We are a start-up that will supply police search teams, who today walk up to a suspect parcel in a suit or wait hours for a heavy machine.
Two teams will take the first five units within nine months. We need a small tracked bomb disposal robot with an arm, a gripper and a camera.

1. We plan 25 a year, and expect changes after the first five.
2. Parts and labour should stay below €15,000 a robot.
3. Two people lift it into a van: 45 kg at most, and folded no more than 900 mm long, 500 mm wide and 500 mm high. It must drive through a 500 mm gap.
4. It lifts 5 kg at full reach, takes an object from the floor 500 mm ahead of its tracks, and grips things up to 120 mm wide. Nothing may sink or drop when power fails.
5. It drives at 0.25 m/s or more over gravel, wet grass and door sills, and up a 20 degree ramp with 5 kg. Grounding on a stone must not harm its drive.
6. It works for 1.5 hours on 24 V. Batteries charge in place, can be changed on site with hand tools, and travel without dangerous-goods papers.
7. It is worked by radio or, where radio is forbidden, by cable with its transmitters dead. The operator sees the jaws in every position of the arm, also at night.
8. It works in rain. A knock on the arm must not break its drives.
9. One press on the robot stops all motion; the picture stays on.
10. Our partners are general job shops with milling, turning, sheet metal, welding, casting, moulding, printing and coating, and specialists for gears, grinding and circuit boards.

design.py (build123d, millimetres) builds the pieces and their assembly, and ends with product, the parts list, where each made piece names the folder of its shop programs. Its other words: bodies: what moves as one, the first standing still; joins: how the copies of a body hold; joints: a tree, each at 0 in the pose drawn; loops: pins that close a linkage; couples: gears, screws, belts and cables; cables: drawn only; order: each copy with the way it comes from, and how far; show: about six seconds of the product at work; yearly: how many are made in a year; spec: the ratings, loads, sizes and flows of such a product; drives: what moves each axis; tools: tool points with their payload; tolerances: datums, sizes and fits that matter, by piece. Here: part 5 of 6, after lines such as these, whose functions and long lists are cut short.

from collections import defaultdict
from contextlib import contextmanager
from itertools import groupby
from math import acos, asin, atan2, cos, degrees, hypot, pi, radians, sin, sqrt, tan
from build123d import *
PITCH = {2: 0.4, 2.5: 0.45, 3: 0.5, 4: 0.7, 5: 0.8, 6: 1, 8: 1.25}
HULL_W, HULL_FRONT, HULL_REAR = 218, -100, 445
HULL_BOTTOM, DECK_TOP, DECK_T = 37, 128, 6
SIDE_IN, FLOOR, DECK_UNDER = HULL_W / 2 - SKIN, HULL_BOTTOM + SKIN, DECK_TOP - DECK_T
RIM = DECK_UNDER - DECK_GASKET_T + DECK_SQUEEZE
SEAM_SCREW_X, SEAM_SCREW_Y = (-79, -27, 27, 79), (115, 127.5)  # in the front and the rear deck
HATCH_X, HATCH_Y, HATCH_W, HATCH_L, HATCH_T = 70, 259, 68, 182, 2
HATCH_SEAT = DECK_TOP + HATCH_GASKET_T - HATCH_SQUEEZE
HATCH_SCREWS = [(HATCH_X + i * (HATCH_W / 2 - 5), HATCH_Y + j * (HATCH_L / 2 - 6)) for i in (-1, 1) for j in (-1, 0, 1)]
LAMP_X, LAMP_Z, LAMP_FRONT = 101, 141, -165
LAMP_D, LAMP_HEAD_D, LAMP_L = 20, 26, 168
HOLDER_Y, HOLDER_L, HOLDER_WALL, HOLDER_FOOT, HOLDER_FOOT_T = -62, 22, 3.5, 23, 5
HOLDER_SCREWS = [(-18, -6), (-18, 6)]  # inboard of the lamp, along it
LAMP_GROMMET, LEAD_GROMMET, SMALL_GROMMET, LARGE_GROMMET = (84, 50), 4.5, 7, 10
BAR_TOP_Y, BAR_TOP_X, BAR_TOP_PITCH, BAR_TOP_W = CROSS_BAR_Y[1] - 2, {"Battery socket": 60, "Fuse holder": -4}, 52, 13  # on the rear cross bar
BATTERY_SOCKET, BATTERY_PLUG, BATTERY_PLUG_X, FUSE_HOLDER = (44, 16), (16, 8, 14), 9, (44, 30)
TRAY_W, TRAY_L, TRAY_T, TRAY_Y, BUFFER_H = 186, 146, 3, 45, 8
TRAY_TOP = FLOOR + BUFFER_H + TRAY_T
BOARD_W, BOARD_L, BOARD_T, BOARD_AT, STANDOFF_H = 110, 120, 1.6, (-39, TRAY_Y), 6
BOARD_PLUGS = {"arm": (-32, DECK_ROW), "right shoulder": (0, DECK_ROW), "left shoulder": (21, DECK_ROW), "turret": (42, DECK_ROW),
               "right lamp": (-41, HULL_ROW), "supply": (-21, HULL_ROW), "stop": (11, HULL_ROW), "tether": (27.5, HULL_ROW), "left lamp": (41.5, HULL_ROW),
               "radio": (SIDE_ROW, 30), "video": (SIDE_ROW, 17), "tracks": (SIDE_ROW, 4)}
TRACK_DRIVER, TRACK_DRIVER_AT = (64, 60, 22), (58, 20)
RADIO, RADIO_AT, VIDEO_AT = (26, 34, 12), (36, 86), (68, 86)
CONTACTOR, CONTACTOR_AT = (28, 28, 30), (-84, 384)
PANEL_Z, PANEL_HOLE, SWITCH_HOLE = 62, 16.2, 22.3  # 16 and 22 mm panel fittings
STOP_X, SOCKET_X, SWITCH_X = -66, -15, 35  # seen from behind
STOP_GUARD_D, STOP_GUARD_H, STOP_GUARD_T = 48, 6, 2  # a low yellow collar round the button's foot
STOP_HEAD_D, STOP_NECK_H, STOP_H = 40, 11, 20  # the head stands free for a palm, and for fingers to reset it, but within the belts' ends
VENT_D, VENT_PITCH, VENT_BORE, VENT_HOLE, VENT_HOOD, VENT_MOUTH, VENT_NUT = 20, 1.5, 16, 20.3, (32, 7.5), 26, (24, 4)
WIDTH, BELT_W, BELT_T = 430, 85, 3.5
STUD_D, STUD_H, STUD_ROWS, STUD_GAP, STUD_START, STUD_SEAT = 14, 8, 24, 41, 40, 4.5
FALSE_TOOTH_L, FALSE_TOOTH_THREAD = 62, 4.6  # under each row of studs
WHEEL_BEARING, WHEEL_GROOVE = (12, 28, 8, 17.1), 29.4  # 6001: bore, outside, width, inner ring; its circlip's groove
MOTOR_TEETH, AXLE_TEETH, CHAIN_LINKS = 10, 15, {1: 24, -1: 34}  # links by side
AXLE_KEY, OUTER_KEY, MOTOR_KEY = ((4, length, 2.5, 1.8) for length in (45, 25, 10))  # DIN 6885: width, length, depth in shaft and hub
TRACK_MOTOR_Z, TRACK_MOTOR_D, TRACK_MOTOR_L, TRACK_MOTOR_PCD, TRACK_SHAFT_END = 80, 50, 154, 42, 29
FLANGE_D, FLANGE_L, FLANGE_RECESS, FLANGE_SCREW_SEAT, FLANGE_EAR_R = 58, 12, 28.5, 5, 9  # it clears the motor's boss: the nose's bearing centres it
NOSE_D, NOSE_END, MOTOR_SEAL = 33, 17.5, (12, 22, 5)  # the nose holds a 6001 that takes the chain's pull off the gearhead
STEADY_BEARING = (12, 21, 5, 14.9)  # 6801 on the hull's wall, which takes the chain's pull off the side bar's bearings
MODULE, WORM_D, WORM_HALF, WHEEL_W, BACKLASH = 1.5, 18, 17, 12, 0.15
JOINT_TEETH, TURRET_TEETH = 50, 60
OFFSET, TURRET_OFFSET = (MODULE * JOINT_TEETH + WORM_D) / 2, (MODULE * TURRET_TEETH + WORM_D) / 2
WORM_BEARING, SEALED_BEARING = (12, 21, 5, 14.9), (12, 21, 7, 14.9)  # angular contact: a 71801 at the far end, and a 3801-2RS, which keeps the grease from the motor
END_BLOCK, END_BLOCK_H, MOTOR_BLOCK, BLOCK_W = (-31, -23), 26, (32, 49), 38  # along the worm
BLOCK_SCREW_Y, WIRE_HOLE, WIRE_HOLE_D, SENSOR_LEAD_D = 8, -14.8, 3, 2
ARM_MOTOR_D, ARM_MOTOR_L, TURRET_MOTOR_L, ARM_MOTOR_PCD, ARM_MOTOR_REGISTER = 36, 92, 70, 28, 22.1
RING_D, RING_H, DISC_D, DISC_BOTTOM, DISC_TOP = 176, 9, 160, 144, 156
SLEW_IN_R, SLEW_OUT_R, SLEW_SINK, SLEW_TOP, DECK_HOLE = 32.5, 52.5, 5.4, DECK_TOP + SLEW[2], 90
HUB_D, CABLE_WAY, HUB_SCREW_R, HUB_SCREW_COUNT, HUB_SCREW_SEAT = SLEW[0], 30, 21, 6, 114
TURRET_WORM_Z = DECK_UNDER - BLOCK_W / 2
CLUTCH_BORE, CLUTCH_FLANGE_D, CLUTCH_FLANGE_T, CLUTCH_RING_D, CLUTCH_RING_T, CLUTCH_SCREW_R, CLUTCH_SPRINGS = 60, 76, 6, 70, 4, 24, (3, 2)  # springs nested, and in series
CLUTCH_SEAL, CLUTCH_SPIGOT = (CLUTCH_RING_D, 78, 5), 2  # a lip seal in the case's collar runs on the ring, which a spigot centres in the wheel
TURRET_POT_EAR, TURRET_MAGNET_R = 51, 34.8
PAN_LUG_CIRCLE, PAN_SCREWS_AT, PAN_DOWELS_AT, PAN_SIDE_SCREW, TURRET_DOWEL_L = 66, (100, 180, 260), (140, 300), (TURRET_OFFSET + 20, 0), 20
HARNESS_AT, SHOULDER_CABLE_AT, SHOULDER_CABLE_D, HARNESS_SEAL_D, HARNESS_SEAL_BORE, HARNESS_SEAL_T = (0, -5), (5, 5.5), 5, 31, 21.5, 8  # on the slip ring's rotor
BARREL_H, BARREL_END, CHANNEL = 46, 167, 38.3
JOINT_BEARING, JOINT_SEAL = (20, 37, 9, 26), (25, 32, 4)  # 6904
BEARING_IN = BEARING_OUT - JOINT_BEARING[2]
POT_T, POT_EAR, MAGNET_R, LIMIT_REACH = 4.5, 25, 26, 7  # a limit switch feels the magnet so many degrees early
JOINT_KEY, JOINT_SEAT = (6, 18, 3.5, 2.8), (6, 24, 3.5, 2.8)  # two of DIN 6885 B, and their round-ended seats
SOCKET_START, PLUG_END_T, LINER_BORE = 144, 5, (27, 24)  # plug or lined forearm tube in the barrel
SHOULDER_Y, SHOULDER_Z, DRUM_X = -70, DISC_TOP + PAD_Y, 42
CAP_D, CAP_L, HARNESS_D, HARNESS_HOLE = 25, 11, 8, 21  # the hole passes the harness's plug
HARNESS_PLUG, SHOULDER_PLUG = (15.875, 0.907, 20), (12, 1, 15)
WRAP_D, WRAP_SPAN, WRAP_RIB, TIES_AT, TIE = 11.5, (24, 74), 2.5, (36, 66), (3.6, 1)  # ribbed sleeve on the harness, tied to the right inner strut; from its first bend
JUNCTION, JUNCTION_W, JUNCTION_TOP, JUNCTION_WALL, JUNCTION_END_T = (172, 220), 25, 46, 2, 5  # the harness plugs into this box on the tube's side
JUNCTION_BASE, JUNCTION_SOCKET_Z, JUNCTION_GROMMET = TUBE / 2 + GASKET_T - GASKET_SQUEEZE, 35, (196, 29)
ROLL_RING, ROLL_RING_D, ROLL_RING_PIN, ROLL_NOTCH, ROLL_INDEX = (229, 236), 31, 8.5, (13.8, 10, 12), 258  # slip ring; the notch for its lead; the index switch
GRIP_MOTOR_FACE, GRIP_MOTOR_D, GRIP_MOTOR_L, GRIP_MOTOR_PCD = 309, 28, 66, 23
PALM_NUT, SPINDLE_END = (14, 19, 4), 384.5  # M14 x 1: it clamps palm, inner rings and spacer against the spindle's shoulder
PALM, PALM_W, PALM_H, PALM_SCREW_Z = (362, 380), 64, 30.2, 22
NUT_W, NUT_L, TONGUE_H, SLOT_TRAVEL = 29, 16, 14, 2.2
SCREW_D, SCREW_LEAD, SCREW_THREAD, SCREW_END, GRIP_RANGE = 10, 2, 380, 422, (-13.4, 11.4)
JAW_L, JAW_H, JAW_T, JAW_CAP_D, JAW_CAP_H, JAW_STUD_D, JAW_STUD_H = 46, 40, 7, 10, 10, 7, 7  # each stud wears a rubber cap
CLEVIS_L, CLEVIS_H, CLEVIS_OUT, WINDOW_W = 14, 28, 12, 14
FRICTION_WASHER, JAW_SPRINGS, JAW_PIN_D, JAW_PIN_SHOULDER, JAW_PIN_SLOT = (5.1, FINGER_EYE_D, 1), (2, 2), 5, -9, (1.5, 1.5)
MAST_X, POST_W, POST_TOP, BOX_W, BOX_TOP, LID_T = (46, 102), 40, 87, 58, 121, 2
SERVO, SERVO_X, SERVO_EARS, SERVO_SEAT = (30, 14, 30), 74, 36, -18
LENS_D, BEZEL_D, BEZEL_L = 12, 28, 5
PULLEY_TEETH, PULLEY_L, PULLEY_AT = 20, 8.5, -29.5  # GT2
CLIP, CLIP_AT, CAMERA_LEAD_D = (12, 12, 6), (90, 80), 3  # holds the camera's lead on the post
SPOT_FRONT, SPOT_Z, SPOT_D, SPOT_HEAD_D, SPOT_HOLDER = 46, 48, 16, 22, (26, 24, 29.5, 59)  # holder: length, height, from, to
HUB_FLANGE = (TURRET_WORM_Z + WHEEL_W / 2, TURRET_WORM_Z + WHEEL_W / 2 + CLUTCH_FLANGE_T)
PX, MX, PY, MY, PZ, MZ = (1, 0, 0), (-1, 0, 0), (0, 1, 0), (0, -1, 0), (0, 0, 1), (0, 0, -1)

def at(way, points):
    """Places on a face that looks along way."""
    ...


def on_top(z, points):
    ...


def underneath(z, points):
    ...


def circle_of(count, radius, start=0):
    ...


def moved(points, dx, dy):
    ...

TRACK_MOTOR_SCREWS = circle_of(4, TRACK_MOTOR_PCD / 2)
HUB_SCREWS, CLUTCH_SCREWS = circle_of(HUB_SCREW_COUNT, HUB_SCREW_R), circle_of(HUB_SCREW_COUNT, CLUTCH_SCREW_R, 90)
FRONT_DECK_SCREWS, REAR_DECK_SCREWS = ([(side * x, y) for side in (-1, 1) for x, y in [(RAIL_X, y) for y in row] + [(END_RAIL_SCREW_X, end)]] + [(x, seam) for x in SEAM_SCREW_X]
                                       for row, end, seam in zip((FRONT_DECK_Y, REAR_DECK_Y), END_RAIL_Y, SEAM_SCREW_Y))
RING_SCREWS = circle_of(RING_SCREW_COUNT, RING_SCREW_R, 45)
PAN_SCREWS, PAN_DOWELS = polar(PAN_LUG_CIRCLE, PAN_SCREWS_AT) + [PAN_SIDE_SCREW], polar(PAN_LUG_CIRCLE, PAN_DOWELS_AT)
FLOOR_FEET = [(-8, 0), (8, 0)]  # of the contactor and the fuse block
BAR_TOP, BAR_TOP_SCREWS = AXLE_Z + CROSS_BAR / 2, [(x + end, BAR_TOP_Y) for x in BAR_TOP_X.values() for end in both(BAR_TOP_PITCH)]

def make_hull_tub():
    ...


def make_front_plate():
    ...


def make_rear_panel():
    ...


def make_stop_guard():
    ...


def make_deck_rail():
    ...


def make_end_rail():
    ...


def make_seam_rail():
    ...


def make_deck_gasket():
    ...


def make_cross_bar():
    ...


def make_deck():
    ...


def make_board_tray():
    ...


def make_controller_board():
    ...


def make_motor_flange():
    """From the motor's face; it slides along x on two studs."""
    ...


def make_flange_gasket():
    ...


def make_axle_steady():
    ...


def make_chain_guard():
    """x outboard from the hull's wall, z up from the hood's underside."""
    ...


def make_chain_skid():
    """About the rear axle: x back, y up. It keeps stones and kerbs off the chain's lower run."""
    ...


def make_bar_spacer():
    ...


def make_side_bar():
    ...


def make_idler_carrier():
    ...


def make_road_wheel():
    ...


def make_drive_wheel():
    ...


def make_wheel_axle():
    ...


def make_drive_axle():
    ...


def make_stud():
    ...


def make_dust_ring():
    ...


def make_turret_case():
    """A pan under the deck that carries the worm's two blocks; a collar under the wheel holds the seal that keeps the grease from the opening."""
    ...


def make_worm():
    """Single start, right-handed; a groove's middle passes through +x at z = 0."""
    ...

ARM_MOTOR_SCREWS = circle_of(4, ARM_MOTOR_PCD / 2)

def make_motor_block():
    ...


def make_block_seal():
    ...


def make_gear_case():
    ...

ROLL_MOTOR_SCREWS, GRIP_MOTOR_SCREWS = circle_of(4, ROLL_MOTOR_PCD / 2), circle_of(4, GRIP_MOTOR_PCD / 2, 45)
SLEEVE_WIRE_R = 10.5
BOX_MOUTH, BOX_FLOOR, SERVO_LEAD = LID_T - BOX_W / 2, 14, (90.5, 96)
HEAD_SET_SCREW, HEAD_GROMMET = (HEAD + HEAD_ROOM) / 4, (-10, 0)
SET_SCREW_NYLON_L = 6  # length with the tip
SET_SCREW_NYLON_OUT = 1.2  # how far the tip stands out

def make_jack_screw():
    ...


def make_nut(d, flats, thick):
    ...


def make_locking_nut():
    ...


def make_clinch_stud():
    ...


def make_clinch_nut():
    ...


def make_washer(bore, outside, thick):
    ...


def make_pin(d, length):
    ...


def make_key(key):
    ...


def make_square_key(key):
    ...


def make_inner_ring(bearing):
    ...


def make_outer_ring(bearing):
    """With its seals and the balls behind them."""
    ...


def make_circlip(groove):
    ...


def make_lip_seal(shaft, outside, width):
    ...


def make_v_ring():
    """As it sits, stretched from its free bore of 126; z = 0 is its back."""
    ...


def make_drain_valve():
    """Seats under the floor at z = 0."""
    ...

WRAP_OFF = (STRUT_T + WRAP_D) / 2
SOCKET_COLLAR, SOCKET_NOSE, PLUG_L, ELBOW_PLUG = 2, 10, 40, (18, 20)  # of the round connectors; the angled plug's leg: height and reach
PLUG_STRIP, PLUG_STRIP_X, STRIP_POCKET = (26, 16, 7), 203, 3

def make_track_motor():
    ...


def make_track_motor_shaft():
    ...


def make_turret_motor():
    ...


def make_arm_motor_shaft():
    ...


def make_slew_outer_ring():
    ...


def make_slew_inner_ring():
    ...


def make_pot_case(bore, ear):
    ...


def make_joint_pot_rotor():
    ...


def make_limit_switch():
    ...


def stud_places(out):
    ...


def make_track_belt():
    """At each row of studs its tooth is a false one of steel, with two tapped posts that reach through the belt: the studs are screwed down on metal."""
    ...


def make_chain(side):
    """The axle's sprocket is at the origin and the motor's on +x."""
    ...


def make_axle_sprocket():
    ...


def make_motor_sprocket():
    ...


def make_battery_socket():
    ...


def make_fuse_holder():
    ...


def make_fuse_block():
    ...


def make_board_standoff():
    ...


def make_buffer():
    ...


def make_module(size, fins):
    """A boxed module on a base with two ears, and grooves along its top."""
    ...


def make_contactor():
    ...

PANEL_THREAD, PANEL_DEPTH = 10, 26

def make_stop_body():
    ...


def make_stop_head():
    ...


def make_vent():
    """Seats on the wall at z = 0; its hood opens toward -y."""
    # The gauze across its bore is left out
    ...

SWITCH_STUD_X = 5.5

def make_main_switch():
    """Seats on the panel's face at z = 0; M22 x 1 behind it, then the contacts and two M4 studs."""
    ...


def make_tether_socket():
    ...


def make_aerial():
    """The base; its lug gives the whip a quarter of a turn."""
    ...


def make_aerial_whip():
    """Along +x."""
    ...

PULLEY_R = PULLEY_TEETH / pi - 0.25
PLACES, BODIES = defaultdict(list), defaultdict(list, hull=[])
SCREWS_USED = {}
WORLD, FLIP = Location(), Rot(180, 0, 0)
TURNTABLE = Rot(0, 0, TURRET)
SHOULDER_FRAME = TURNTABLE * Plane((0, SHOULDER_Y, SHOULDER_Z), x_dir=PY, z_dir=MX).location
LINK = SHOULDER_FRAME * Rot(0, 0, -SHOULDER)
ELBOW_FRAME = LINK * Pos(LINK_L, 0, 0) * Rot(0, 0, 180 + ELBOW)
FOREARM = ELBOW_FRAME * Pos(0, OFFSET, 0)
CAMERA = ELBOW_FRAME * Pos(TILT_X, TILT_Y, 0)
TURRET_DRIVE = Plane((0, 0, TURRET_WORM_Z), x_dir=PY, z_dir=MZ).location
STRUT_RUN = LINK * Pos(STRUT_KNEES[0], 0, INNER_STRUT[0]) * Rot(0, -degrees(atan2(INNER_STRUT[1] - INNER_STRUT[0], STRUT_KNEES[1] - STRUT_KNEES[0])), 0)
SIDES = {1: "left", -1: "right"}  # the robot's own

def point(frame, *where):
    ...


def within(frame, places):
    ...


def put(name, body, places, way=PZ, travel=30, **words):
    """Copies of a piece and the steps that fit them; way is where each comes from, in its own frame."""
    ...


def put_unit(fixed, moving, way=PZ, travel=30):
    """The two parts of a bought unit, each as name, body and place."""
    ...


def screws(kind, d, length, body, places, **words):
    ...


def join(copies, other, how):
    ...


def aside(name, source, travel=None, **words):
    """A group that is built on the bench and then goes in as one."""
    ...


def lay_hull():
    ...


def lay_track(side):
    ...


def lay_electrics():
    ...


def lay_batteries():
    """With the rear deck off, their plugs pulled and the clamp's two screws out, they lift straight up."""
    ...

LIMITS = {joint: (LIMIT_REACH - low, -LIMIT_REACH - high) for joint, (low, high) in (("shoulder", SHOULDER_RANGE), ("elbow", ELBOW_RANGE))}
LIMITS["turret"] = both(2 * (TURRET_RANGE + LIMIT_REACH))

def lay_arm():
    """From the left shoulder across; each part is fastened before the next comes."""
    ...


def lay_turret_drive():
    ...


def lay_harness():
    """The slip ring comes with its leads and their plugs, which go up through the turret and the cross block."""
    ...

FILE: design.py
def lay_deck():
    deck, = put("Deck", "hull", WORLD)
    join(put("Dowel 4x20", "hull", on_top((DECK_TOP + DECK_UNDER - TURRET_DOWEL_L) / 2, PAN_DOWELS)), deck, "press")
    ring, = put("Dust ring", "hull", WORLD)
    screws("Countersunk", 3, 14, "hull", on_top(DECK_TOP + RING_H, RING_SCREWS))
    join(put("V-ring", "hull", Pos(0, 0, DECK_TOP + RING_H), travel=10), ring, "press")
    put_unit(("Slewing ring outer", "hull", Pos(0, 0, DECK_TOP)), ("Slewing ring inner", "turret", TURNTABLE * Pos(0, 0, DECK_TOP)))
    screws("Cap", 5, 16, "hull", on_top(SLEW_TOP - SLEW_SINK, circle_of(8, SLEW_OUT_R, 22.5)))
    with aside("arm", PZ, 30):
        lay_arm()
    screws("Cap", 4, 25, "turret", within(TURNTABLE, underneath(DECK_TOP, circle_of(8, SLEW_IN_R))))
    under = Pos(0, 0, DECK_UNDER) * FLIP
    pot, rotor = put_unit(("Turret potentiometer", "hull", under), ("Turret potentiometer rotor", "turret", under))
    screws("Cap", 2.5, 6, "hull", within(under, on_top(1.5, circle_of(2, TURRET_POT_EAR, 90))))
    join(put("Limit switch", "hull", [TURRET_DRIVE * Rot(0, 0, a) * Pos(TURRET_MAGNET_R, 0, TURRET_WORM_Z - DECK_UNDER + POT_T - 0.5) for a in LIMITS["turret"]]), pot, "glue")
    with aside("turret hub", MZ, 50):
        hub, = put("Turret hub", "turret", TURNTABLE)
        join(put("Turret magnet", "turret", TURNTABLE * Pos(0, TURRET_MAGNET_R, HUB_FLANGE[1] - 2)), hub, "glue")
    screws("Cap", 5, 40, "turret", within(TURNTABLE, underneath(HUB_SCREW_SEAT, HUB_SCREWS)))
    join([rotor], hub, "glue")  # a drop of retaining compound, once its zero is set
    lay_turret_drive()
    lay_harness()


def lay_rear_deck():
    put("Rear deck", "hull", WORLD)
    screws("Countersunk", 4, 16, "hull", on_top(DECK_TOP, REAR_DECK_SCREWS))
    put("Hatch gasket", "hull", Pos(0, 0, DECK_TOP))
    put("Hatch", "hull", Pos(0, 0, HATCH_SEAT))
    screws("Button", 3, 8, "hull", on_top(HATCH_SEAT + HATCH_T, HATCH_SCREWS))


def lay_lamps():
    for side in SIDES:
        holder = Plane((side * LAMP_X, HOLDER_Y, LAMP_Z), x_dir=(side, 0, 0), z_dir=(0, -side, 0)).location
        put("Lamp holder", "hull", holder, PY)
        screws("Cap", 4, 10, "hull", within(holder, at(PY, [(x, DECK_TOP - LAMP_Z + HOLDER_FOOT_T, z) for x, z in HOLDER_SCREWS])))
        lamp = Plane((side * LAMP_X, LAMP_FRONT, LAMP_Z), z_dir=MY).location
        put_unit(("Head lamp", "hull", lamp), ("Head lamp lens", "hull", lamp), travel=110)
        screws("Set", 3, 3, "hull", within(holder, at(PX, [(LAMP_D / 2 + 3, 0, 0)])))
        put("Deck grommet", "hull", Pos(side * LAMP_GROMMET[0], LAMP_GROMMET[1], DECK_TOP), travel=12)


lay_hull()
for side in SIDES:
    lay_track(side)
lay_electrics()
put("Deck gasket", "hull", Pos(0, 0, RIM))
with aside("deck", PZ, 60):
    lay_deck()
screws("Countersunk", 4, 16, "hull", on_top(DECK_TOP, FRONT_DECK_SCREWS[:-len(SEAM_SCREW_X)]))
screws("Countersunk", 4, 16, "hull", on_top(DECK_TOP, FRONT_DECK_SCREWS[-len(SEAM_SCREW_X):]), path=[[0, 0, 18], [0, 80, 0]])  # from behind, under the shoulders' plugs
lay_lamps()  # their leads and the deck's are plugged in from the empty battery bay
lay_batteries()
lay_rear_deck()

# ================================================================ what each piece is made of, or bought as
BAR, SHEET, STEEL, STAINLESS, BRONZE = "aluminium 6061-T6", "aluminium 5052-H32", "alloy steel 42CrMo4", "stainless steel 303", "phosphor bronze"
DARK, GREY, BLACK = "#45474c paint", "#787b85 paint", "black plastic"
MADE = [
    (SHEET, DARK, ["Hull tub", "Front plate", "Rear panel", "Inner strut", "Outer strut", "Servo lid", "Camera bracket", "Chain guard"]),
    (SHEET, GREY, ["Camera lid"]),
    (SHEET, "#d8d6ac paint", ["Hatch"]),
    (SHEET, "aluminium", ["Board tray", "Battery tray", "Battery clamp", "Slip ring plate"]),
    (BAR, DARK, ["Deck rail", "End rail", "Seam rail", "Cross bar", "Deck", "Rear deck", "Axle steady", "Lamp holder", "Bar spacer", "Side bar", "Idler carrier", "Road wheel", "Drive wheel",
                 "Dust ring", "Turntable", "Gear case", "Case cover", "Case plug", "Cheek", "Cross block", "Forearm tube", "Junction box", "Wrist block", "Camera post"]),
    (BAR, "#45474c anodised aluminium", ["Stud", "Chain skid"]),
    (BAR, "yellow paint", ["Stop guard"]),
    (BAR, GREY, ["Palm block", "Yoke plate", "Finger", "Jaw", "Servo box", "Camera head", "Spot holder"]),
    (BAR, "aluminium", ["Hub cap", "Battery post", "Motor flange", "Turret hub", "Turret case", "End block", "Tube liner", "Motor block", "Roll plate", "Wrist spacer", "Lens bezel"]),
    ("aluminium 7075-T6", "aluminium", ["Motor sleeve"]),
    (STEEL, "blackened steel", ["Joint shaft", "Wrist spindle", "Tilt axle", "Clutch ring"]),
    (STEEL, "steel", ["Worm"]),
    (STAINLESS, "stainless steel", ["Wheel axle", "Drive axle", "Seal ring", "Lead screw", "Spindle spacer", "Jaw pin"]),
    (BRONZE, "nickel", ["Crosshead"]),
    ("rubber NBR", "black rubber", ["Cover gasket", "Block seal", "Flange gasket", "Junction gasket", "Jaw pad"]),
    ("rubber EPDM", "black rubber", ["Deck gasket"]),
    ("foam", "black foam", ["Battery pad", "Side pad", "Hatch gasket"]),
    ("FR4", "green plastic", ["Controller board"]),
]
PIECES = {name: {"folder": name.lower().replace(" ", "_"), "material": material, "finish": finish} for material, finish, names in MADE for name in names}


def thread(male, d, start, end, pitch=None):
    return {"male": male, "d": d, "pitch": pitch or PITCH[d], "from": list(start), "to": list(end)}


def holes(d, points, start, end, pitch=None):
    return [thread(False, d, (x, y, start), (x, y, end), pitch) for x, y in points]


def shank(d, start, end, pitch=None):
    return [thread(True, d, (0, 0, start), (0, 0, end), pitch)]


def buy(name, sold_as, material=None, finish=None, grams=None, threads=None, **words):
    facts = {"bought": sold_as, "material": material, "finish": finish, "grams": grams, "threads": threads, **words}
    PIECES[name] = {word: value for word, value in facts.items() if value is not None}


def buy_motor(name, sold_as, grams, shaft_grams, threads, shaft_threads=None):
    buy(name, sold_as, "steel", "#8a8c90 paint", grams, threads)
    buy(f"{name} shaft", sold_as, "steel", "steel", shaft_grams, shaft_threads)


MIDDLE = [(0, 0)]
PIECES["Lead screw"]["threads"] = shank(SCREW_D, SCREW_THREAD, SCREW_END, SCREW_LEAD)
PIECES["Crosshead"]["threads"] = [thread(False, SCREW_D, (-NUT_L / 2, 0, 0), (NUT_L / 2, 0, 0), SCREW_LEAD)]
PIECES["Wrist spindle"]["threads"] = shank(PALM_NUT[0], PALM[1] - 0.5, SPINDLE_END, 1)
PIECES["Jaw pin"]["threads"] = shank(4, -CLEVIS_H / 2, JAW_PIN_SHOULDER - 1)
PIECES["Jaw"]["threads"] = holes(4, MIDDLE, JAW_PIN_SHOULDER, -CLEVIS_H / 2)
for name, size in SCREWS_USED.items():
    buy(name, size, finish="stainless steel")
for name, size in {"Jack screw": "ISO4017 M5x25", "Lock nut M5": "ISO4035 M5", "Locking nut M6": "ISO7040 M6", "Clinch stud": "STUD M6x25", "Clinch nut": "CLINCH M5",
                   "Washer M6": "ISO7089 M6", "Dowel 4x12": "ISO2338 4x12", "Dowel 4x20": "ISO2338 4x20", "Lever pin": "ISO2338 6x28", "Pivot pin": "ISO2338 6x45", "Joint magnet": "MAGNET 4x2",
                   "Turret magnet": "MAGNET 4x2"}.items():
    buy(name, size)
for ring in ("outer", "inner"):
    buy(f"Bearing 6001 {ring} ring", "BEARING 6001")
    buy(f"Bearing 6801 {ring} ring", "BEARING 6801")
    buy(f"Bearing 6903 {ring} ring", "BEARING 6903")
    buy(f"Bearing 6904 {ring} ring", "sealed ball bearing 6904-2RS, 20 x 37 x 9", "steel", "steel", 24 if ring == "outer" else 13)
    buy(f"Bearing 71801 {ring} ring", "angular contact ball bearing 71801, 12 x 21 x 5", "steel", "steel", 4 if ring == "outer" else 2)
    buy(f"Bearing 3801 {ring} ring", "sealed double-row angular contact ball bearing 3801-2RS, 12 x 21 x 7", "steel", "steel", 5 if ring == "outer" else 3)
    buy(f"Slewing ring {ring}", "crossed roller bearing RU85 UU, sealed on both sides, 55 x 120 x 15, bolted", "steel", "steel", 631 if ring == "outer" else 369)
for part in ("housing", "shaft"):
    buy(f"Thrust bearing {part} washer", "thrust ball bearing F10-18M, 10 x 18 x 5.5", "steel", "steel", 2 if part == "housing" else 3)
# Throated wheels need a hob that is the worm's twin, so they come from a gear cutter. By BS 721 the joint's wheel bears 74 N m in wear and 109 in strength.
for name, teeth, bore, grams in (("Joint wheel", JOINT_TEETH, "20 with two keyways", 415), ("Turret wheel", TURRET_TEETH, CLUTCH_BORE, 380)):
    buy(name, f"throated worm wheel, module {MODULE}, {teeth} teeth, right hand, for a single-start worm of {WORM_D}, CuSn12, bored {bore}", BRONZE, "bronze", grams)
for name, springs, grams in (("Clutch spring", CLUTCH_SPRINGS, 1.3), ("Jaw spring", JAW_SPRINGS, 0.9)):
    buy(name, f"stack of disc springs DIN 2093 A 10 x 5.2 x 0.5, {springs[1]} packs of {springs[0]}, {325 * springs[0]} N as fitted", "spring steel", "blackened steel", grams)
buy("Friction washer", "fibre friction washer 5.1 x 11 x 1", "phenolic laminate", "#6b4a32 plastic", 0.1)
buy("Jaw cap", f"rubber end cap for a {JAW_STUD_D} mm rod, {JAW_CAP_D} x {JAW_CAP_H}, nbr", "rubber", "#8f929b rubber", 0.6)
buy("Palm nut", "thin nut M14x1, hexagon 19, 4 thick, with locking patch", "steel", "blackened steel", 5, holes(PALM_NUT[0], MIDDLE, 0, PALM_NUT[2], 1))
buy("Large washer M5", "large or penny washer ISO7093 M5, 15 x 1.2, zinc steel", "steel", "zinc steel", 1.5)
buy("Large washer M6", "large or penny washer ISO7093 M6, 18 x 1.6, zinc steel", "steel", "zinc steel", 2.8)
buy("Cable grip screw", "set screw with nylon tip M5 x 6, socket 2.5", "steel, 45H", "black steel", 0.55, shank(5, SET_SCREW_NYLON_OUT, SET_SCREW_NYLON_L))
buy("Cable grip tip", PIECES["Cable grip screw"]["bought"], "pa66", "white nylon", 0.012)
buy("Circlip 28", "bore circlip DIN 472 28 x 1.2, groove 29.4 x 1.3", "spring steel", "blackened steel", 1.8, flexible=True)
buy("Circlip 30", "bore circlip DIN 472 30 x 1.2, groove 31.4 x 1.3", "spring steel", "blackened steel", 2.1, flexible=True)
for name, form, key, grams in (("Axle key", "A", AXLE_KEY, 5.5), ("Outer axle key", "A", OUTER_KEY, 3), ("Motor key", "B", MOTOR_KEY, 1.3), ("Joint key", "B", JOINT_KEY, 5)):
    buy(name, f"parallel key DIN6885 {form} {key[0]} x {key[0]} x {key[1]}, steel C45", "steel", "steel", grams)
buy("Motor shaft seal", "rotary shaft seal 12 x 22 x 5, type A, nbr", "rubber", "black rubber", 2)
buy("Joint seal", "rotary shaft seal 25 x 32 x 4, type A, nbr", "rubber", "black rubber", 2)
buy("Clutch seal", "rotary shaft seal 70 x 78 x 5, type A, nbr", "rubber", "black rubber", 6)
buy("V-ring", "V-ring axial shaft seal V-140L, free bore 126, for a seat of 135 to 145, nbr", "rubber", "black rubber", 14)
buy("Finger bush", "flanged polymer bush 6 x 8 x 8, flange 12 x 1", "acetal (POM)", BLACK, 0.3)
buy("Tilt bush", "flanged polymer bush 5 x 7 x 4, flange 11 x 1", "acetal (POM)", BLACK, 0.2)
buy("Tilt ring", "closed-cell EPDM foam ring 5.2 x 10 x 1, 9 N when squeezed to 0.5", "foam", "black foam", 0.02)
buy("Large grommet", "rubber grommet, hole 10, panel 2, bore 7", "rubber", "black rubber", 0.5, flexible=True)
buy("Tube grommet", "rubber grommet, hole 12, panel 2, bore 9", "rubber", "black rubber", 0.6, flexible=True)
buy("Drain valve", "rubber umbrella drain valve for a 6 mm hole, panel 3", "rubber", "black rubber", 0.3, flexible=True)
buy("Harness seal", "sealing insert for a 30 mm bore, 8 thick, slit, hole 21.5", "rubber", "black rubber", 3.5)
buy("Harness bush", f"slit rubber cable bush {HARNESS_D} x {HARNESS_HOLE} x 40", "rubber", "black rubber", 14)
buy("Harness wrap", "slit corrugated conduit, 8.4 x 11.5, 50 long", "PA6", "#8f929b plastic", 1.5, flexible=True)

buy("Cable tie", "cable tie 3.6 x 140", "PA6", "white nylon", 0.5, flexible=True)
buy("Cable clip", "adhesive cable clip 12 x 12 for a 3 mm lead", "PA6", BLACK, 0.3)
for part, grams in (("", 60), (" rotor", 20)):
    buy(f"Slip ring{part}", "capsule slip ring 25 mm, 56 ways of 2 A and video, with leads and plugs", "aluminium", "#24262a paint", grams)
    buy(f"Roll slip ring{part}", "flat through-bore slip ring 15 x 31 x 8, 6 ways, 2 A", "FR4", "green plastic", 4)
for name, kind, (d, pitch, _), wall, grams in (("Harness", "series 800, shell 10, 26 contacts of 5 A", HARNESS_PLUG, JUNCTION_END_T, 16), ("Shoulder", "M12, 12 contacts of 1.5 A", SHOULDER_PLUG, PLUG_END_T, 10)):
    buy(f"{name} socket", f"circular panel socket {kind}, keyed, sealed", "brass", "nickel", grams, shank(d, 0, -wall, pitch) + shank(d, SOCKET_COLLAR, SOCKET_NOSE, pitch))
    buy(f"{name} plug", f"circular cable plug {kind}, keyed, sealed", "TPU", BLACK, grams, holes(d, MIDDLE, SOCKET_COLLAR, SOCKET_NOSE, pitch))
buy("Plug strip", "plug-in distributor strip, 6 keyed headers of 5 A, adhesive back", "PA6", "white nylon", 4)
buy("Lid grommet", "rubber grommet, hole 7, panel 2, bore 4.5", "rubber", "black rubber", 0.2, flexible=True)
buy("Lead grommet", "rubber sleeve grommet, hole 4.5, panel 2, bore 3.2", "rubber", "black rubber", 0.1, flexible=True)
buy("Deck grommet", "rubber grommet, hole 7, panel 6, bore 4", "rubber", "black rubber", 0.3, flexible=True)
buy("Track belt", f"endless timing belt T10 x 1440, {BELT_W} wide, steel cords, rubber back, guide rib, {STUD_ROWS} stainless false teeth tapped 2 x M4", "rubber", "#4d4e4c rubber", 1140,
    [thread(False, 4, point(place, 0, 0, 0), point(place, 0, 0, -FALSE_TOOTH_THREAD)) for place in stud_places(BELT_T)])
buy("Left chain", f"roller chain 06B-1, {CHAIN_LINKS[1]} links", "steel", "blackened steel", 92)
buy("Right chain", f"roller chain 06B-1, {CHAIN_LINKS[-1]} links", "steel", "blackened steel", 130)
buy("Axle sprocket", "sprocket 06B-1, 15 teeth, bore 12 with keyway", "steel", "blackened steel", 100)
buy("Motor sprocket", "sprocket 06B-1, 10 teeth, bore 12 with keyway", "steel", "blackened steel", 30)
buy("Pulley", "timing pulley GT2, 20 teeth, bore 5", "aluminium", "aluminium", 2.5, [thread(False, 3, (PULLEY_R, 0, PULLEY_L / 2), (2.5, 0, PULLEY_L / 2))])
buy("Tilt belt", "endless timing belt GT2 166 x 6", "rubber", "black rubber", 1.5)
buy_motor("Track motor", "planetary gear motor 24 V 130 W, 50 mm, 50:1, 8.5 N m at 110 rpm, with brake and encoder", 1520, 30, holes(4, TRACK_MOTOR_SCREWS, 0, -10),
          holes(5, MIDDLE, TRACK_SHAFT_END, TRACK_SHAFT_END - 12))
buy_motor("Arm motor", "planetary gear motor 24 V 40 W, 36 mm, 71:1, 2.2 N m at 125 rpm, with brake and encoder", 475, 10, holes(3, ARM_MOTOR_SCREWS, 0, -10))
buy_motor("Turret motor", "planetary gear motor 24 V 20 W, 36 mm, 27:1, 0.8 N m at 200 rpm, with brake and encoder", 345, 10, holes(3, ARM_MOTOR_SCREWS, 0, -10))
buy_motor("Roll motor", "planetary gear motor 24 V 10 W, 32 mm, 400:1, 5 N m, with brake and encoder", 250, 10, holes(3, ROLL_MOTOR_SCREWS, 0, -10))
buy_motor("Grip motor", "planetary gear motor 24 V 10 W, 28 mm, 64:1, 1 N m, with encoder", 170, 4, holes(2.5, GRIP_MOTOR_SCREWS, 0, -10))
buy("Tilt servo", "geared servo motor 5 V 4 W, 0.5 N m, 5 mm shaft", "ABS", BLACK, 28)
buy("Tilt servo shaft", PIECES["Tilt servo"]["bought"], "steel", "steel", 2.5)
for joint, bore, grams in (("Joint", JOINT_BEARING[0], 8), ("Turret", HUB_D, 14)):
    buy(f"{joint} potentiometer", f"hollow-shaft potentiometer 5 k, bore {bore}", "PA6-GF30", BLACK, grams)
    buy(f"{joint} potentiometer rotor", f"hollow-shaft potentiometer 5 k, bore {bore}", "aluminium", "aluminium", grams / 2)
buy("Limit switch", "Hall switch 5 V, potted, with lead", "ABS", BLACK, 0.5)
buy("Battery", "sealed lead battery 12 V 7 Ah, 151 x 65 x 94", "ABS", "#2a2a2c plastic", 2300)
buy("Board standoff", "hexagon standoff M3 x 6, male and female", "brass", "brass", 1.3, shank(3, 0, -5) + holes(3, MIDDLE, STANDOFF_H, STANDOFF_H - 4.5))
buy("Rubber buffer", "rubber buffer mount 10 x 8 M3, two tapped holes", "rubber", "black rubber", 2,
    holes(3, MIDDLE, 0, 3.7) + holes(3, MIDDLE, BUFFER_H, BUFFER_H - 3.7))
buy("Track driver", "dual motor driver module 24 V, 2 x 20 A, I2C, with encoder inputs and brake outputs", "aluminium", "#24262a paint", 130)
buy("Command radio", "radio modem module 900 MHz, 5 V 1 W", "aluminium", "aluminium", 25)
buy("Video transmitter", "video transmitter module 2.4 GHz, 12 V 3 W", "aluminium", "aluminium", 25)
buy("Contactor", "power relay 60 A, 9.5 mm tabs, coil 24 V 2 W", "PA6", BLACK, 55, holes(3, FLOOR_FEET, 0, 7))
buy("Fuse block", "block for three mini blade fuses, 3 A, 5 A and 15 A", "PA6", BLACK, 20, holes(3, FLOOR_FEET, 0, 7))
buy("Fuse holder", "maxi blade fuse holder with fuse 40 A", "PA6", BLACK, 25)
buy("Battery socket", "twin battery socket XT60, wired in series, 60 A", "PA6", "yellow plastic", 14)
buy("Battery plug", "battery plug XT60, keyed, 60 A", "PA6", "yellow plastic", 4)
PANEL_SHANK = shank(16, 0, -PANEL_THREAD, 1)
buy("Stop button", f"emergency stop button 16 mm, mushroom head {STOP_HEAD_D}, latching, pull or turn to reset, 1 NC, 24 V 3 A", "PA6", "yellow plastic", 12, PANEL_SHANK)
buy("Stop button head", PIECES["Stop button"]["bought"], "PA6", "#c0281e plastic", 12)
buy("Vent", "hooded vent plug M20x1.5 with flame-arresting gauze and sealing washer, 1.3 cm2 free", "PA6", BLACK, 5, shank(VENT_D, 0, -PANEL_THREAD, VENT_PITCH))
buy("Vent nut", "thin panel nut M20x1.5, hexagon 24, 4 thick, brass", "brass", "brass", 6, holes(VENT_D, MIDDLE, 0, VENT_NUT[1], VENT_PITCH))
buy("Main switch", "battery master switch 22 mm, 24 V 50 A, stud terminals", "PA6", BLACK, 45, shank(22, 0, -PANEL_THREAD, 1))
buy("Switch nut", "thin panel nut M22x1, hexagon 26, 3 thick, brass", "brass", "brass", 5, holes(22, MIDDLE, 0, 3, 1))
buy("Tether socket", "circular panel socket 16 mm, 6 poles, keyed, 24 V 7 A", "brass", "chrome", 20, PANEL_SHANK)
buy("Panel nut", "thin panel nut M16x1, hexagon 19, 2.5 thick, brass", "brass", "brass", 2.4, holes(16, MIDDLE, 0, 2.5, 1))
buy("Aerial", "dual-band whip aerial 165 long, friction swivel, bulkhead thread M6x0.75", "brass", "black plastic", 9, shank(6, 0, -10, 0.75))
buy("Aerial whip", PIECES["Aerial"]["bought"], "ABS", BLACK, 9)
buy("Aerial nut", "thin panel nut M6x0.75, hexagon 8, 2 thick, brass", "brass", "brass", 0.5, holes(6, MIDDLE, 0, 2, 0.75))
for lamp, sold_as, grams in (("Head lamp", "tubular LED lamp 12 V 3 W, 20 x 168", 70), ("Spot lamp", "tubular LED spot lamp 12 V 1 W, 16 x 62", 25)):
    buy(lamp, sold_as, "aluminium", DARK if lamp == "Head lamp" else GREY, grams)
    buy(f"{lamp} lens", sold_as, "glass", "#fff8e0 plastic", 2)
buy("Camera", "colour video camera module 12 V 1 W, lens barrel M12 x 0.5", "ABS", BLACK, 14, shank(LENS_D, 0, 7, 0.5))
buy("Camera lens", PIECES["Camera"]["bought"], "glass", "clear", 0.1)
PIECES["Lens bezel"]["threads"] = holes(LENS_D, MIDDLE, 0, BEZEL_L, 0.5)


# ================================================================ cables
def cable(d, finish, *runs):
    """Each run is a body, a frame and corners, rounded to over three diameters; between two runs the cable hangs free."""
    through = []
    for body, frame, points in runs:
        corners = [(frame * Pos(*p)).position for p in points]
        ways = [(b - a).normalized() for a, b in zip(corners, corners[1:])]
        stations = [(corners[0], ways[0])]
        for corner, before, after in zip(corners[1:], ways, ways[1:]):
            reach = 3.2 * d * tan(radians(before.get_angle(after)) / 2)
            stations += [(corner - before * reach, before), (corner + after * reach, after)]
        stations.append((corners[-1], ways[-1]))
        through += [[body, [round(v, 2) for v in where], [round(v, 4) for v in way]] for where, way in stations]
    return {"d": d, "finish": finish, "through": through}


def in_hull(*points):
    return "hull", WORLD, points


def plug(name, rise, aside=0):
    """A plug on the controller board, and the corner above it."""
    x, y = moved([BOARD_PLUGS[name]], BOARD_AT[0] + aside, BOARD_AT[1])[0]
    return (x, y, TRAY_TOP + STANDOFF_H + BOARD_T + 6), (x, y, rise)


def deck_lead(d, name, *loop, rise):
    """A lead that hangs from the deck. Its loop lets the deck stand 80 above the hull with the plug in."""
    return cable(d, BLACK_LEAD, in_hull(*loop, *plug(name, rise)[::-1]))


def tag(x, y, corner):
    """A tag of a fitting on the rear panel, and the corner above it."""
    return (-x, y, PANEL_Z + 2.4), (-x, y, corner)


def tab(i, j, rise):
    """One of the contactor's four tabs, and the corner above it."""
    x, y = CONTACTOR_AT[0] + 8 * i, CONTACTOR_AT[1] + 8 * j
    return (x, y, FLOOR + CONTACTOR[2] + 8), (x, y, rise)


def battery_plug(side, pole, rise):
    """The corner above one pole of a battery's plug, and that pole."""
    x = BAR_TOP_X["Battery socket"] - side * BATTERY_PLUG_X + pole * BATTERY_PLUG[0] / 4
    return (x, BAR_TOP_Y, rise), (x, BAR_TOP_Y, BAR_TOP + BATTERY_SOCKET[1] + BATTERY_PLUG[2])


def in_lane(name, finish, before, span, after):
    """A cable that passes between the left battery and the wall, on top of those before it in LANE; points with two numbers stay at its height."""
    below = list(LANE.values())[:list(LANE).index(name)]
    z = LANE_FLOOR + sum(below) + LANE_GAP * len(below) + LANE[name] / 2
    return cable(LANE[name], finish, in_hull(*[(*p, z)[:3] for p in (*before, *[(LANE_X, y) for y in span], *after)]))


def header(i, j, corner):
    """The corner under one of the plug strip's six headers, and the header."""
    x, y = round(PLUG_STRIP_X + i * PLUG_STRIP[0] / 3, 1), j * PLUG_STRIP[1] / 4
    return (x, y, corner), (x, y, JUNCTION_TOP - JUNCTION_WALL - PLUG_STRIP[2] + STRIP_POCKET)


def in_forearm(*points):
    return "forearm", FOREARM, points


def case_leads(body, frame, joint):
    """Both limit switches to the potentiometer, and that to the motor's plug."""
    level, corner = 1.3 - BEARING_IN, OFFSET + WIRE_HOLE
    leads = [cable(1.5, GREY_LEAD, (body, frame * Rot(0, 0, a), [(MAGNET_R - 2.25, 0, level), (20, 0, level)])) for a in LIMITS[joint]]
    return leads + [cable(SENSOR_LEAD_D, GREY_LEAD, (body, frame, [(8.5, 18.1, level), (14, 36.5, level), (21, 37, -13), (29, corner, WIRE_HOLE), (130, corner, WIRE_HOLE), (136, OFFSET - 12.5, -12.5)]))]


def shoulder_leads(side):
    """From the slip ring's rotor to the angled plug, and from the socket to the motor."""
    frame, (x, y), level = SHOULDER_FRAME * Pos(0, 0, -side * DRUM_X), SHOULDER_CABLE_AT, SHOULDER_Z - OFFSET
    leg = SHOULDER_Y + BARREL_END + ELBOW_PLUG[0]
    return [cable(SHOULDER_CABLE_D, BLACK_LEAD, ("turret", TURNTABLE, [(side * x, y, DISC_TOP), (side * x, y, level), (side * x, leg, level), (side * (DRUM_X - ELBOW_PLUG[1]), leg, level)])),
            cable(SHOULDER_CABLE_D, BLACK_LEAD, ("turret", frame, [(BARREL_END - PLUG_END_T, OFFSET, 0), (MOTOR_END, OFFSET, 0)])), *case_leads("turret", frame, "shoulder")]


RED_LEAD, BLACK_LEAD, GREY_LEAD = "#b02820 plastic", "black rubber", "grey plastic"
LANE = {"minus": 5, "right motor": 7, "plus": 5, "supply": 5, "left motor": 7, "tether": 5, "stop": 3, "video": 2.5, "radio": 2.5}  # from the bottom up; none lies over a battery
LANE_X, LANE_FLOOR, LANE_GAP, LANE_END, AERIAL_LANE_END = 101.6, 62.5, 0.3, 123, 129
BOARD_SIDE = 24  # the hull's cables pass beside the board, and leave the way to the deck's plugs free
DRIVER_SIDE, MOTOR_END, MOTOR_TAIL = TRACK_DRIVER_AT[0] + TRACK_DRIVER[0] / 2, MOTOR_BLOCK[1] + ARM_MOTOR_L, TRACK_MOTOR_L + FLANGE_L - SIDE_IN
STUD_Y, TAG_Y, AERIAL_Y = HULL_REAR - PANEL_DEPTH - 5, HULL_REAR - PANEL_DEPTH - 2, HULL_REAR - 10
HARNESS_SIDE, ELBOW_BIGHT, CLIP_Z = 30, 64, (POST_W + CLIP[2]) / 2  # the bight leaves the harness 35 of slack with the elbow folded

# Supply rails
#   24 V, 40 A: two 12 V 7 Ah batteries, each with a plug, in series in their socket; 40 A fuse; 50 A main switch; 6 mm2.
#   24 V drives, 40 A: behind the contactor, whose coil runs through the stop button. It feeds the track driver, and through the block's 15 A fuse the controller's six bridges, the brakes and the tilt servo's converter.
#   24 V logic, 5 A: behind the main switch and the block's 5 A fuse, for the controller's other converters and the contactor's coil.
#   Charge, 27.6 V, 1.5 A: from the tether through the controller's self-resetting fuse, its cut-off at 28.1 V and a diode, and by the block's 3 A fuse to the batteries' side of the main switch.
#     It charges while switched off; the hull is aired through its two vents.
#   12 V, 2 A: converter on the controller, for lamps, camera and video transmitter.
#   5 V, 2 A: converter on the controller, for logic and its clock, radio, encoders, potentiometers, limit switches and tilt sensor.
#   5 V drive, 2 A: a second converter on the controller, behind the contactor, for the tilt servo alone. Its plus has a core of its own in the arm harness:
#     the elbow's two limit switches share one, and the potentiometer tells which of them has closed.
#   Return: from the batteries to the track driver, and from that terminal to the controller.
# Loads
#   Track motors (15 A peak), their brakes and encoders: track driver, 2 x 20 A; a 7 mm cable each, 2 x 1.5 + 6 x 0.25 mm2.
#   Shoulder motors (2.4 A peak each) and turret motor (1.6 A): a DRV8871 each; brakes by MOSFET; encoders to counters, potentiometers and limit switches to the processor; a 5 mm cable each.
#     The turret's has 2 x 0.34 + 8 x 0.14 mm2. A shoulder's has 4 x 0.25 + 8 x 0.14: each motor lead takes two cores, two rings of 2 A and two contacts of 1.5 A.
#   Elbow (2.9 A), roll (0.9 A) and grip (0.85 A) motors: a DRV8871 each; with brakes, sensors, roll index, servo, camera and spot lamp in the 8 mm arm harness of 26 cores.
#     It has 4 x 0.34 + 22 x 0.14 mm2: each of the elbow motor's leads takes two cores, two rings of 2 A and two contacts of 5 A. Twin cores are spliced behind the controller's plugs of 5 A.
#   The bridges' current limits hold each joint to its peak torque. Harness and shoulder cables cross the turret in its slip ring, the grip motor's cores the wrist in another.
#   Head lamps, radio and video transmitter: a switch each, so that both transmitters are dead on the tether. Tether: RS-485, video and charging.
#   Stop button and contactor coil: the stop plug, by two cores to the button and on to the coil.
# The harness is held on the turret, on the right inner strut and in the cross block, and hangs loose over both joints.
CABLES = [
    cable(4, RED_LEAD, in_hull((0.5, 267.5, 95.7), (0.5, 267.5, 120), *battery_plug(1, 1, 111))),
    cable(4, BLACK_LEAD, in_hull((1, 270, 58.7), (1, 279, 84), (1, 289, 111), *battery_plug(1, -1, 109))),
    cable(4, RED_LEAD, in_hull((-1, 150.5, 95.7), (-1, 150.5, 116), *battery_plug(-1, -1, 116))),
    cable(4, BLACK_LEAD, in_hull((-1, 148, 58.7), (-1, 139, 84), (-1, 139, 116), *battery_plug(-1, 1, 116))),
    cable(5, RED_LEAD, in_hull((38, BAR_TOP_Y, 68), (18, BAR_TOP_Y, 68))),
    cable(5, RED_LEAD, in_hull((-26, BAR_TOP_Y, 70), (-60, BAR_TOP_Y, 70), (-60, BAR_TOP_Y, 116), (-50, 380, 117), *tag(SWITCH_X - SWITCH_STUD_X, STUD_Y, 116)[::-1])),
    cable(5, RED_LEAD, in_hull(*tag(SWITCH_X + SWITCH_STUD_X, STUD_Y, 100), *tab(1, 1, 100)[::-1])),
    cable(2.5, RED_LEAD, in_hull((SWITCH_STUD_X - SWITCH_X, STUD_Y, 60), (SWITCH_STUD_X - SWITCH_X, STUD_Y, 46), (-67, 416, 46))),
    cable(2.5, RED_LEAD, in_hull((-42, STUD_Y, 60.5), (-67, 420, 52))),
    cable(3, RED_LEAD, in_hull((-71.3, 376, 74), (-65, 381, 74), (-65, 403, 58), (-70, 412, 50))),
    cable(3, BLACK_LEAD, in_hull((-STOP_X - 4, TAG_Y + STOP_GUARD_T, 64.4), (-STOP_X - 4, 425, 100), (-80, 425, 100), *tab(-1, 1, 92)[::-1])),
    in_lane("minus", BLACK_LEAD, [(82, 297)], (297, 56), [(DRIVER_SIDE, 44)]),
    in_lane("right motor", BLACK_LEAD, [(MOTOR_TAIL, 327)], (327, 53), [(LANE_X, 42, 70), (DRIVER_SIDE, 30, 66)]),
    in_lane("plus", RED_LEAD, [*tab(1, -1, 96), (-68, 349, 100), (-13, 353, 92), (62, 352, 92)], (324, 44), [(LANE_X, 24, 72), (DRIVER_SIDE, 16, 66)]),
    in_lane("supply", BLACK_LEAD, [(-96, 420, 56), (-95, 420, 91), (-86, 355, 109), (-20, 350, 99), (62, 351, 98)], (318, LANE_END), [(BOARD_SIDE, LANE_END), (BOARD_SIDE, 76), (-40, 76), *plug("supply", 83, -4)[::-1]]),
    in_lane("left motor", BLACK_LEAD, [(-53, 366, 101.6), (-44, 361, 109), (51, 351, 105)], (316, 50), [(LANE_X, 14, 74), (DRIVER_SIDE, 2, 66)]),
    in_lane("tether", BLACK_LEAD, [*tag(SOCKET_X + 4, TAG_Y - 1, 112), (72, 362, 110)], (326, LANE_END), [(BOARD_SIDE, LANE_END, 89), (BOARD_SIDE, 87, 89), *plug("tether", 89)[::-1]]),
    in_lane("stop", BLACK_LEAD, [*tag(STOP_X - 4, TAG_Y + STOP_GUARD_T, 109), (84, 373, 110)], (324, LANE_END), [(BOARD_SIDE, LANE_END, 94), (BOARD_SIDE, 87, 94), *plug("stop", 94)[::-1]]),
    in_lane("video", BLACK_LEAD, [(-92, AERIAL_Y, 92), (-92, 426, 92), (-79, 426, 112), (20, 426, 117), (79, 372, 114)], (323, AERIAL_LANE_END),
            [(VIDEO_AT[0], AERIAL_LANE_END), (VIDEO_AT[0], AERIAL_LANE_END, 57), (VIDEO_AT[0], VIDEO_AT[1] + RADIO[1] / 2, 57)]),
    in_lane("radio", BLACK_LEAD, [(92, AERIAL_Y, 103), (92, 424, 103), (90, 410, 114), (90, 363, 112)], (328, AERIAL_LANE_END),
            [(RADIO_AT[0], AERIAL_LANE_END), (RADIO_AT[0], AERIAL_LANE_END, 57), (RADIO_AT[0], RADIO_AT[1] + RADIO[1] / 2, 57)]),
    cable(4, BLACK_LEAD, in_hull((86, 50, 58), (86, 66, 66), (30, 68, 75), (-28, 78, 78), *plug("supply", 78, 2)[::-1])),
    cable(2.5, GREY_LEAD, in_hull(*plug("radio", 73), (33, 86, 73), (33, 86, TRAY_TOP + RADIO[2]))),
    cable(2.5, GREY_LEAD, in_hull(*plug("video", 73), (36, 60, 80), (68, 86, 76), (68, 86, TRAY_TOP + RADIO[2]))),
    cable(2.5, GREY_LEAD, in_hull(*plug("tracks", 76), (TRACK_DRIVER_AT[0] - TRACK_DRIVER[0] / 2, 44, 72))),
    deck_lead(5, "turret", (TURRET_OFFSET - ARM_MOTOR_D / 2, 108, TURRET_WORM_Z), (30, 100, 106), (36, 62, 115), (-1, 64, 115), rise=115),
    cable(SENSOR_LEAD_D, GREY_LEAD, ("hull", TURRET_DRIVE, [(8, 36.6, -16.5), (20, TURRET_OFFSET + WIRE_HOLE, WIRE_HOLE), (105, TURRET_OFFSET + WIRE_HOLE, WIRE_HOLE), (111, TURRET_OFFSET - 12.5, -12.5)])),
    *[cable(1.5, GREY_LEAD, ("hull", TURRET_DRIVE * Rot(0, 0, a), [(TURRET_MAGNET_R, 4, -13.7), (TURRET_MAGNET_R - 0.5, 9, -15)])) for a in LIMITS["turret"]],
    *[cable(3, BLACK_LEAD, in_hull((side * LAMP_X, LAMP_FRONT + LAMP_L, LAMP_Z), (side * LAMP_X, 18, LAMP_Z), (side * LAMP_GROMMET[0], LAMP_GROMMET[1], LAMP_Z),
                                   (side * LAMP_GROMMET[0], LAMP_GROMMET[1], 105), *loop, *plug(f"{SIDES[side]} lamp", 77)[::-1]))
      for side, loop in ((-1, [(-99, 0, 102), (-99, 30, 76)]), (1, [(86, 100, 95), (60, 110, 76), (28, 92, 77)]))],
    deck_lead(HARNESS_D, "arm", (-11.5, -5, 71.5), (-82, -34, 71.5), (-80, 55, 103), rise=103),
    deck_lead(SHOULDER_CABLE_D, "right shoulder", (-12, 3.5, 72), (-66, 12, 74), (-70, 62, 100), rise=100),
    deck_lead(SHOULDER_CABLE_D, "left shoulder", (-7.5, 10, 72), (-52, 26, 74), (-60, 62, 76), (-48, 74, 104), rise=104),
    *[lead for side in SIDES for lead in shoulder_leads(side)],
    cable(HARNESS_D, BLACK_LEAD, ("turret", TURNTABLE, [(*HARNESS_AT, DISC_TOP), (*HARNESS_AT, SHOULDER_Z - 30), (0, 4, SHOULDER_Z - 5)]),
          ("link", WORLD, [point(STRUT_RUN, x, 0, -WRAP_OFF) for x in (WRAP_SPAN[0], WRAP_SPAN[1] + 8)] + [point(LINK, *p) for p in ((172, 0, 0), (238, 0, 0), (256, 42, HARNESS_SIDE), (284, ELBOW_BIGHT, HARNESS_SIDE), (300, ELBOW_BIGHT, HARNESS_SIDE))]),
          ("forearm", ELBOW_FRAME, [(20, ELBOW_BIGHT, HARNESS_SIDE), (60, ELBOW_BIGHT, HARNESS_SIDE), (110, OFFSET, JUNCTION_SOCKET_Z), (JUNCTION[0] - PLUG_L, OFFSET, JUNCTION_SOCKET_Z)])),
    cable(5, BLACK_LEAD, in_forearm((JUNCTION[0] + JUNCTION_END_T, 0, 35), (PLUG_STRIP_X - PLUG_STRIP[0] / 2, 0, 40.5))),
    *case_leads("forearm", ELBOW_FRAME, "elbow"),
    cable(3, BLACK_LEAD, in_forearm((MOTOR_END, -13, 0), (170, -13, 1), (182.5, -10.5, 7.5), (183.5, -1.5, 15.5), (187, -1, 24.5), *header(0, -1, 29))),
    cable(2.4, BLACK_LEAD, in_forearm((150, -9.5, 5.5), (154.5, -12, 5), (170, -12, 5), (176, -6, 11.5), (182, 0.5, 14), (183.5, 2.5, 23.5), *header(0, 1, 28))),
    cable(2.4, BLACK_LEAD, in_forearm((230.7, 11, 11), (225, 14, 15), (192, 15.5, 10.5), (186, 4, 11.5), (186.5, 0, 24), *header(1, 1, 25))),
    cable(1.5, GREY_LEAD, in_forearm((ROLL_INDEX - 4, -14.3, 14.3), (193, -14.3, 14.3), (187.5, -1.5, 12.5), (187, -0.5, 22), *header(1, -1, 25))),
    cable(2, BLACK_LEAD, ("wrist", FOREARM, [(ROLL_RING[1], SLEEVE_WIRE_R, 0), (GRIP_MOTOR_FACE - GRIP_MOTOR_L, SLEEVE_WIRE_R, 0)])),
    cable(3, BLACK_LEAD, ("forearm", ELBOW_FRAME, [*[(x, OFFSET + y, z) for x, y, z in header(-1, -1, 30)[::-1]], (194.2, 58, 29), (194.2, 80, 29), (128, 80, -6), (108, 96, -42), (*SERVO_LEAD, -42), (*SERVO_LEAD, -27),
                                                   (SERVO_LEAD[0], SERVO_LEAD[1] + 1.5, SERVO_SEAT - 1.6)])),
    cable(CAMERA_LEAD_D, BLACK_LEAD, ("forearm", ELBOW_FRAME, [(196, OFFSET + 4, 40), (197.5, OFFSET + 3.5, 29), (197.8, 84, 29), (150, 84, 29), (110, CLIP_AT[1], CLIP_Z), (44, CLIP_AT[1], CLIP_Z), (26, 100, 20), (22, 115, 12)]),
          ("camera", CAMERA, [(x, HEAD_GROMMET[0] - 0.75, 0) for x in (-30, -9, 9)])),
    *[cable(1.1, colour, ("camera", CAMERA, [(SPOT_FRONT - 62, 0, SPOT_Z + k), (-31 - k, 0, SPOT_Z + k), (-31 - k, HEAD_GROMMET[0] + 1.3, -k), (9, HEAD_GROMMET[0] + 1.3, -k)]))
      for colour, k in ((RED_LEAD, 0.6), (BLACK_LEAD, -0.6))],
]


def copies(name, piece):
    return [place * piece for place in PLACES[name]]


if __name__ == "__main__":
    assembly = Compound(children=[
        *copies("Hull tub", make_hull_tub()),  # Hull tub
        *copies("Cross bar", make_cross_bar()),  # Cross bar
        *copies("Deck rail", make_deck_rail()),  # Deck rail
        *copies("End rail", make_end_rail()),  # End rail
        *copies("Seam rail", make_seam_rail()),  # Seam rail
        *copies("Front plate", make_front_plate()),  # Front plate
        *copies("Rear panel", make_rear_panel()),  # Rear panel
        *copies("Drain valve", make_drain_valve()),  # Drain valve
        *copies("Clinch stud", make_clinch_stud()),  # Clinch stud
        *copies("Clinch nut", make_clinch_nut()),  # Clinch nut
        *copies("Axle steady", make_axle_steady()),  # Axle steady
        *copies("Bearing 6801 outer ring", make_outer_ring(STEADY_BEARING)),  # Bearing 6801 outer ring
        *copies("Bearing 6801 inner ring", make_inner_ring(STEADY_BEARING)),  # Bearing 6801 inner ring
        *copies("Stop guard", make_stop_guard()),  # Stop guard
        *copies("Stop button", make_stop_body()),  # Stop button
        *copies("Stop button head", make_stop_head()),  # Stop button head
        *copies("Main switch", make_main_switch()),  # Main switch
        *copies("Tether socket", make_tether_socket()),  # Tether socket
        *copies("Panel nut", make_nut(16, 19, 2.5)),  # Panel nut
        *copies("Switch nut", make_nut(22, 26, 3)),  # Switch nut
        *copies("Vent", make_vent()),  # Vent
        *copies("Vent nut", make_nut(VENT_D, *VENT_NUT)),  # Vent nut
        *copies("Aerial", make_aerial()),  # Aerial
        *copies("Aerial whip", make_aerial_whip()),  # Aerial whip
        *copies("Aerial nut", make_nut(6, 8, 2)),  # Aerial nut
        *copies("Track motor", make_track_motor()),  # Track motor
        *copies("Track motor shaft", make_track_motor_shaft()),  # Track motor shaft
        *copies("Motor flange", make_motor_flange()),  # Motor flange
        *copies("Motor shaft seal", make_lip_seal(*MOTOR_SEAL)),  # Motor shaft seal
        *copies("Flange gasket", make_flange_gasket()),  # Flange gasket
        *copies("Locking nut M6", make_locking_nut()),  # Locking nut M6
        *copies("Motor key", make_square_key(MOTOR_KEY)),  # Motor key
        *copies("Motor sprocket", make_motor_sprocket()),  # Motor sprocket
        *copies("Large washer M5", make_washer(5.3, 15, 1.2)),  # Large washer M5
        *copies("Chain skid", make_chain_skid()),  # Chain skid
        *copies("Bar spacer", make_bar_spacer()),  # Bar spacer
        *copies("Side bar", make_side_bar()),  # Side bar
        *copies("Idler carrier", make_idler_carrier()),  # Idler carrier
        *copies("Jack screw", make_jack_screw()),  # Jack screw
        *copies("Lock nut M5", make_nut(5, 8, 2.5)),  # Lock nut M5
        *copies("Washer M6", make_washer(6.4, 12, 1.6)),  # Washer M6
        *copies("Bearing 6001 outer ring", make_outer_ring(WHEEL_BEARING)),  # Bearing 6001 outer ring
        *copies("Bearing 6001 inner ring", make_inner_ring(WHEEL_BEARING)),  # Bearing 6001 inner ring
        *copies("Circlip 28", make_circlip(WHEEL_GROOVE)),  # Circlip 28

        *copies("Wheel axle", make_wheel_axle()),  # Wheel axle
        *copies("Road wheel", make_road_wheel()),  # Road wheel
        *copies("Large washer M6", make_washer(6.4, 18, 1.6)),  # Large washer M6
        *copies("Drive axle", make_drive_axle()),  # Drive axle
        *copies("Axle key", make_key(AXLE_KEY)),  # Axle key
        *copies("Outer axle key", make_key(OUTER_KEY)),  # Outer axle key
        *copies("Axle sprocket", make_axle_sprocket()),  # Axle sprocket
        *copies("Drive wheel", make_drive_wheel()),  # Drive wheel
        *copies("Left chain", make_chain(1)),  # Left chain
        *copies("Chain guard", make_chain_guard()),  # Chain guard
        *copies("Track belt", make_track_belt()),  # Track belt
        *copies("Stud", make_stud()),  # Stud
        *copies("Right chain", make_chain(-1)),  # Right chain
        *copies("Contactor", make_contactor()),  # Contactor
        *copies("Fuse block", make_fuse_block()),  # Fuse block
        *copies("Fuse holder", make_fuse_holder()),  # Fuse holder
        *copies("Battery socket", make_battery_socket()),  # Battery socket
        *copies("Rubber buffer", make_buffer()),  # Rubber buffer
        *copies("Board tray", make_board_tray()),  # Board tray
        *copies("Board standoff", make_board_standoff()),  # Board standoff
        *copies("Controller board", make_controller_board()),  # Controller board
        *copies("Track driver", make_module(TRACK_DRIVER, 7)),  # Track driver
        *copies("Command radio", make_module(RADIO, 3)),  # Command radio
        *copies("Video transmitter", make_module(RADIO, 4)),  # Video transmitter
        *copies("Deck gasket", make_deck_gasket()),  # Deck gasket
        *copies("Deck", make_deck()),  # Deck
        *copies("Dowel 4x20", make_pin(4, 20)),  # Dowel 4x20
        *copies("Motor block", make_motor_block()),  # Motor block
        *copies("Block seal", make_block_seal()),  # Block seal
        *copies("Turret motor", make_turret_motor()),  # Turret motor
        *copies("Turret motor shaft", make_arm_motor_shaft()),  # Turret motor shaft
        *copies("Bearing 71801 outer ring", make_outer_ring(WORM_BEARING)),  # Bearing 71801 outer ring
        *copies("Bearing 71801 inner ring", make_inner_ring(WORM_BEARING)),  # Bearing 71801 inner ring
        *copies("Bearing 3801 outer ring", make_outer_ring(SEALED_BEARING)),  # Bearing 3801 outer ring
        *copies("Bearing 3801 inner ring", make_inner_ring(SEALED_BEARING)),  # Bearing 3801 inner ring
        *copies("Worm", make_worm()),  # Worm
        *copies("Turret case", make_turret_case()),  # Turret case
        *copies("Clutch seal", make_lip_seal(*CLUTCH_SEAL)),  # Clutch seal
        *copies("Slewing ring outer", make_slew_outer_ring()),  # Slewing ring outer
        *copies("Slewing ring inner", make_slew_inner_ring()),  # Slewing ring inner
        *copies("Dust ring", make_dust_ring()),  # Dust ring
        *copies("V-ring", make_v_ring()),  # V-ring
        *copies("Gear case", make_gear_case()),  # Gear case
        *copies("Joint seal", make_lip_seal(*JOINT_SEAL)),  # Joint seal
        *copies("Bearing 6904 outer ring", make_outer_ring(JOINT_BEARING)),  # Bearing 6904 outer ring
        *copies("Bearing 6904 inner ring", make_inner_ring(JOINT_BEARING)),  # Bearing 6904 inner ring
        *copies("Joint potentiometer", make_pot_case(JOINT_BEARING[0], POT_EAR)),  # Joint potentiometer
        *copies("Joint potentiometer rotor", make_joint_pot_rotor()),  # Joint potentiometer rotor
        *copies("Limit switch", make_limit_switch()),  # Limit switch
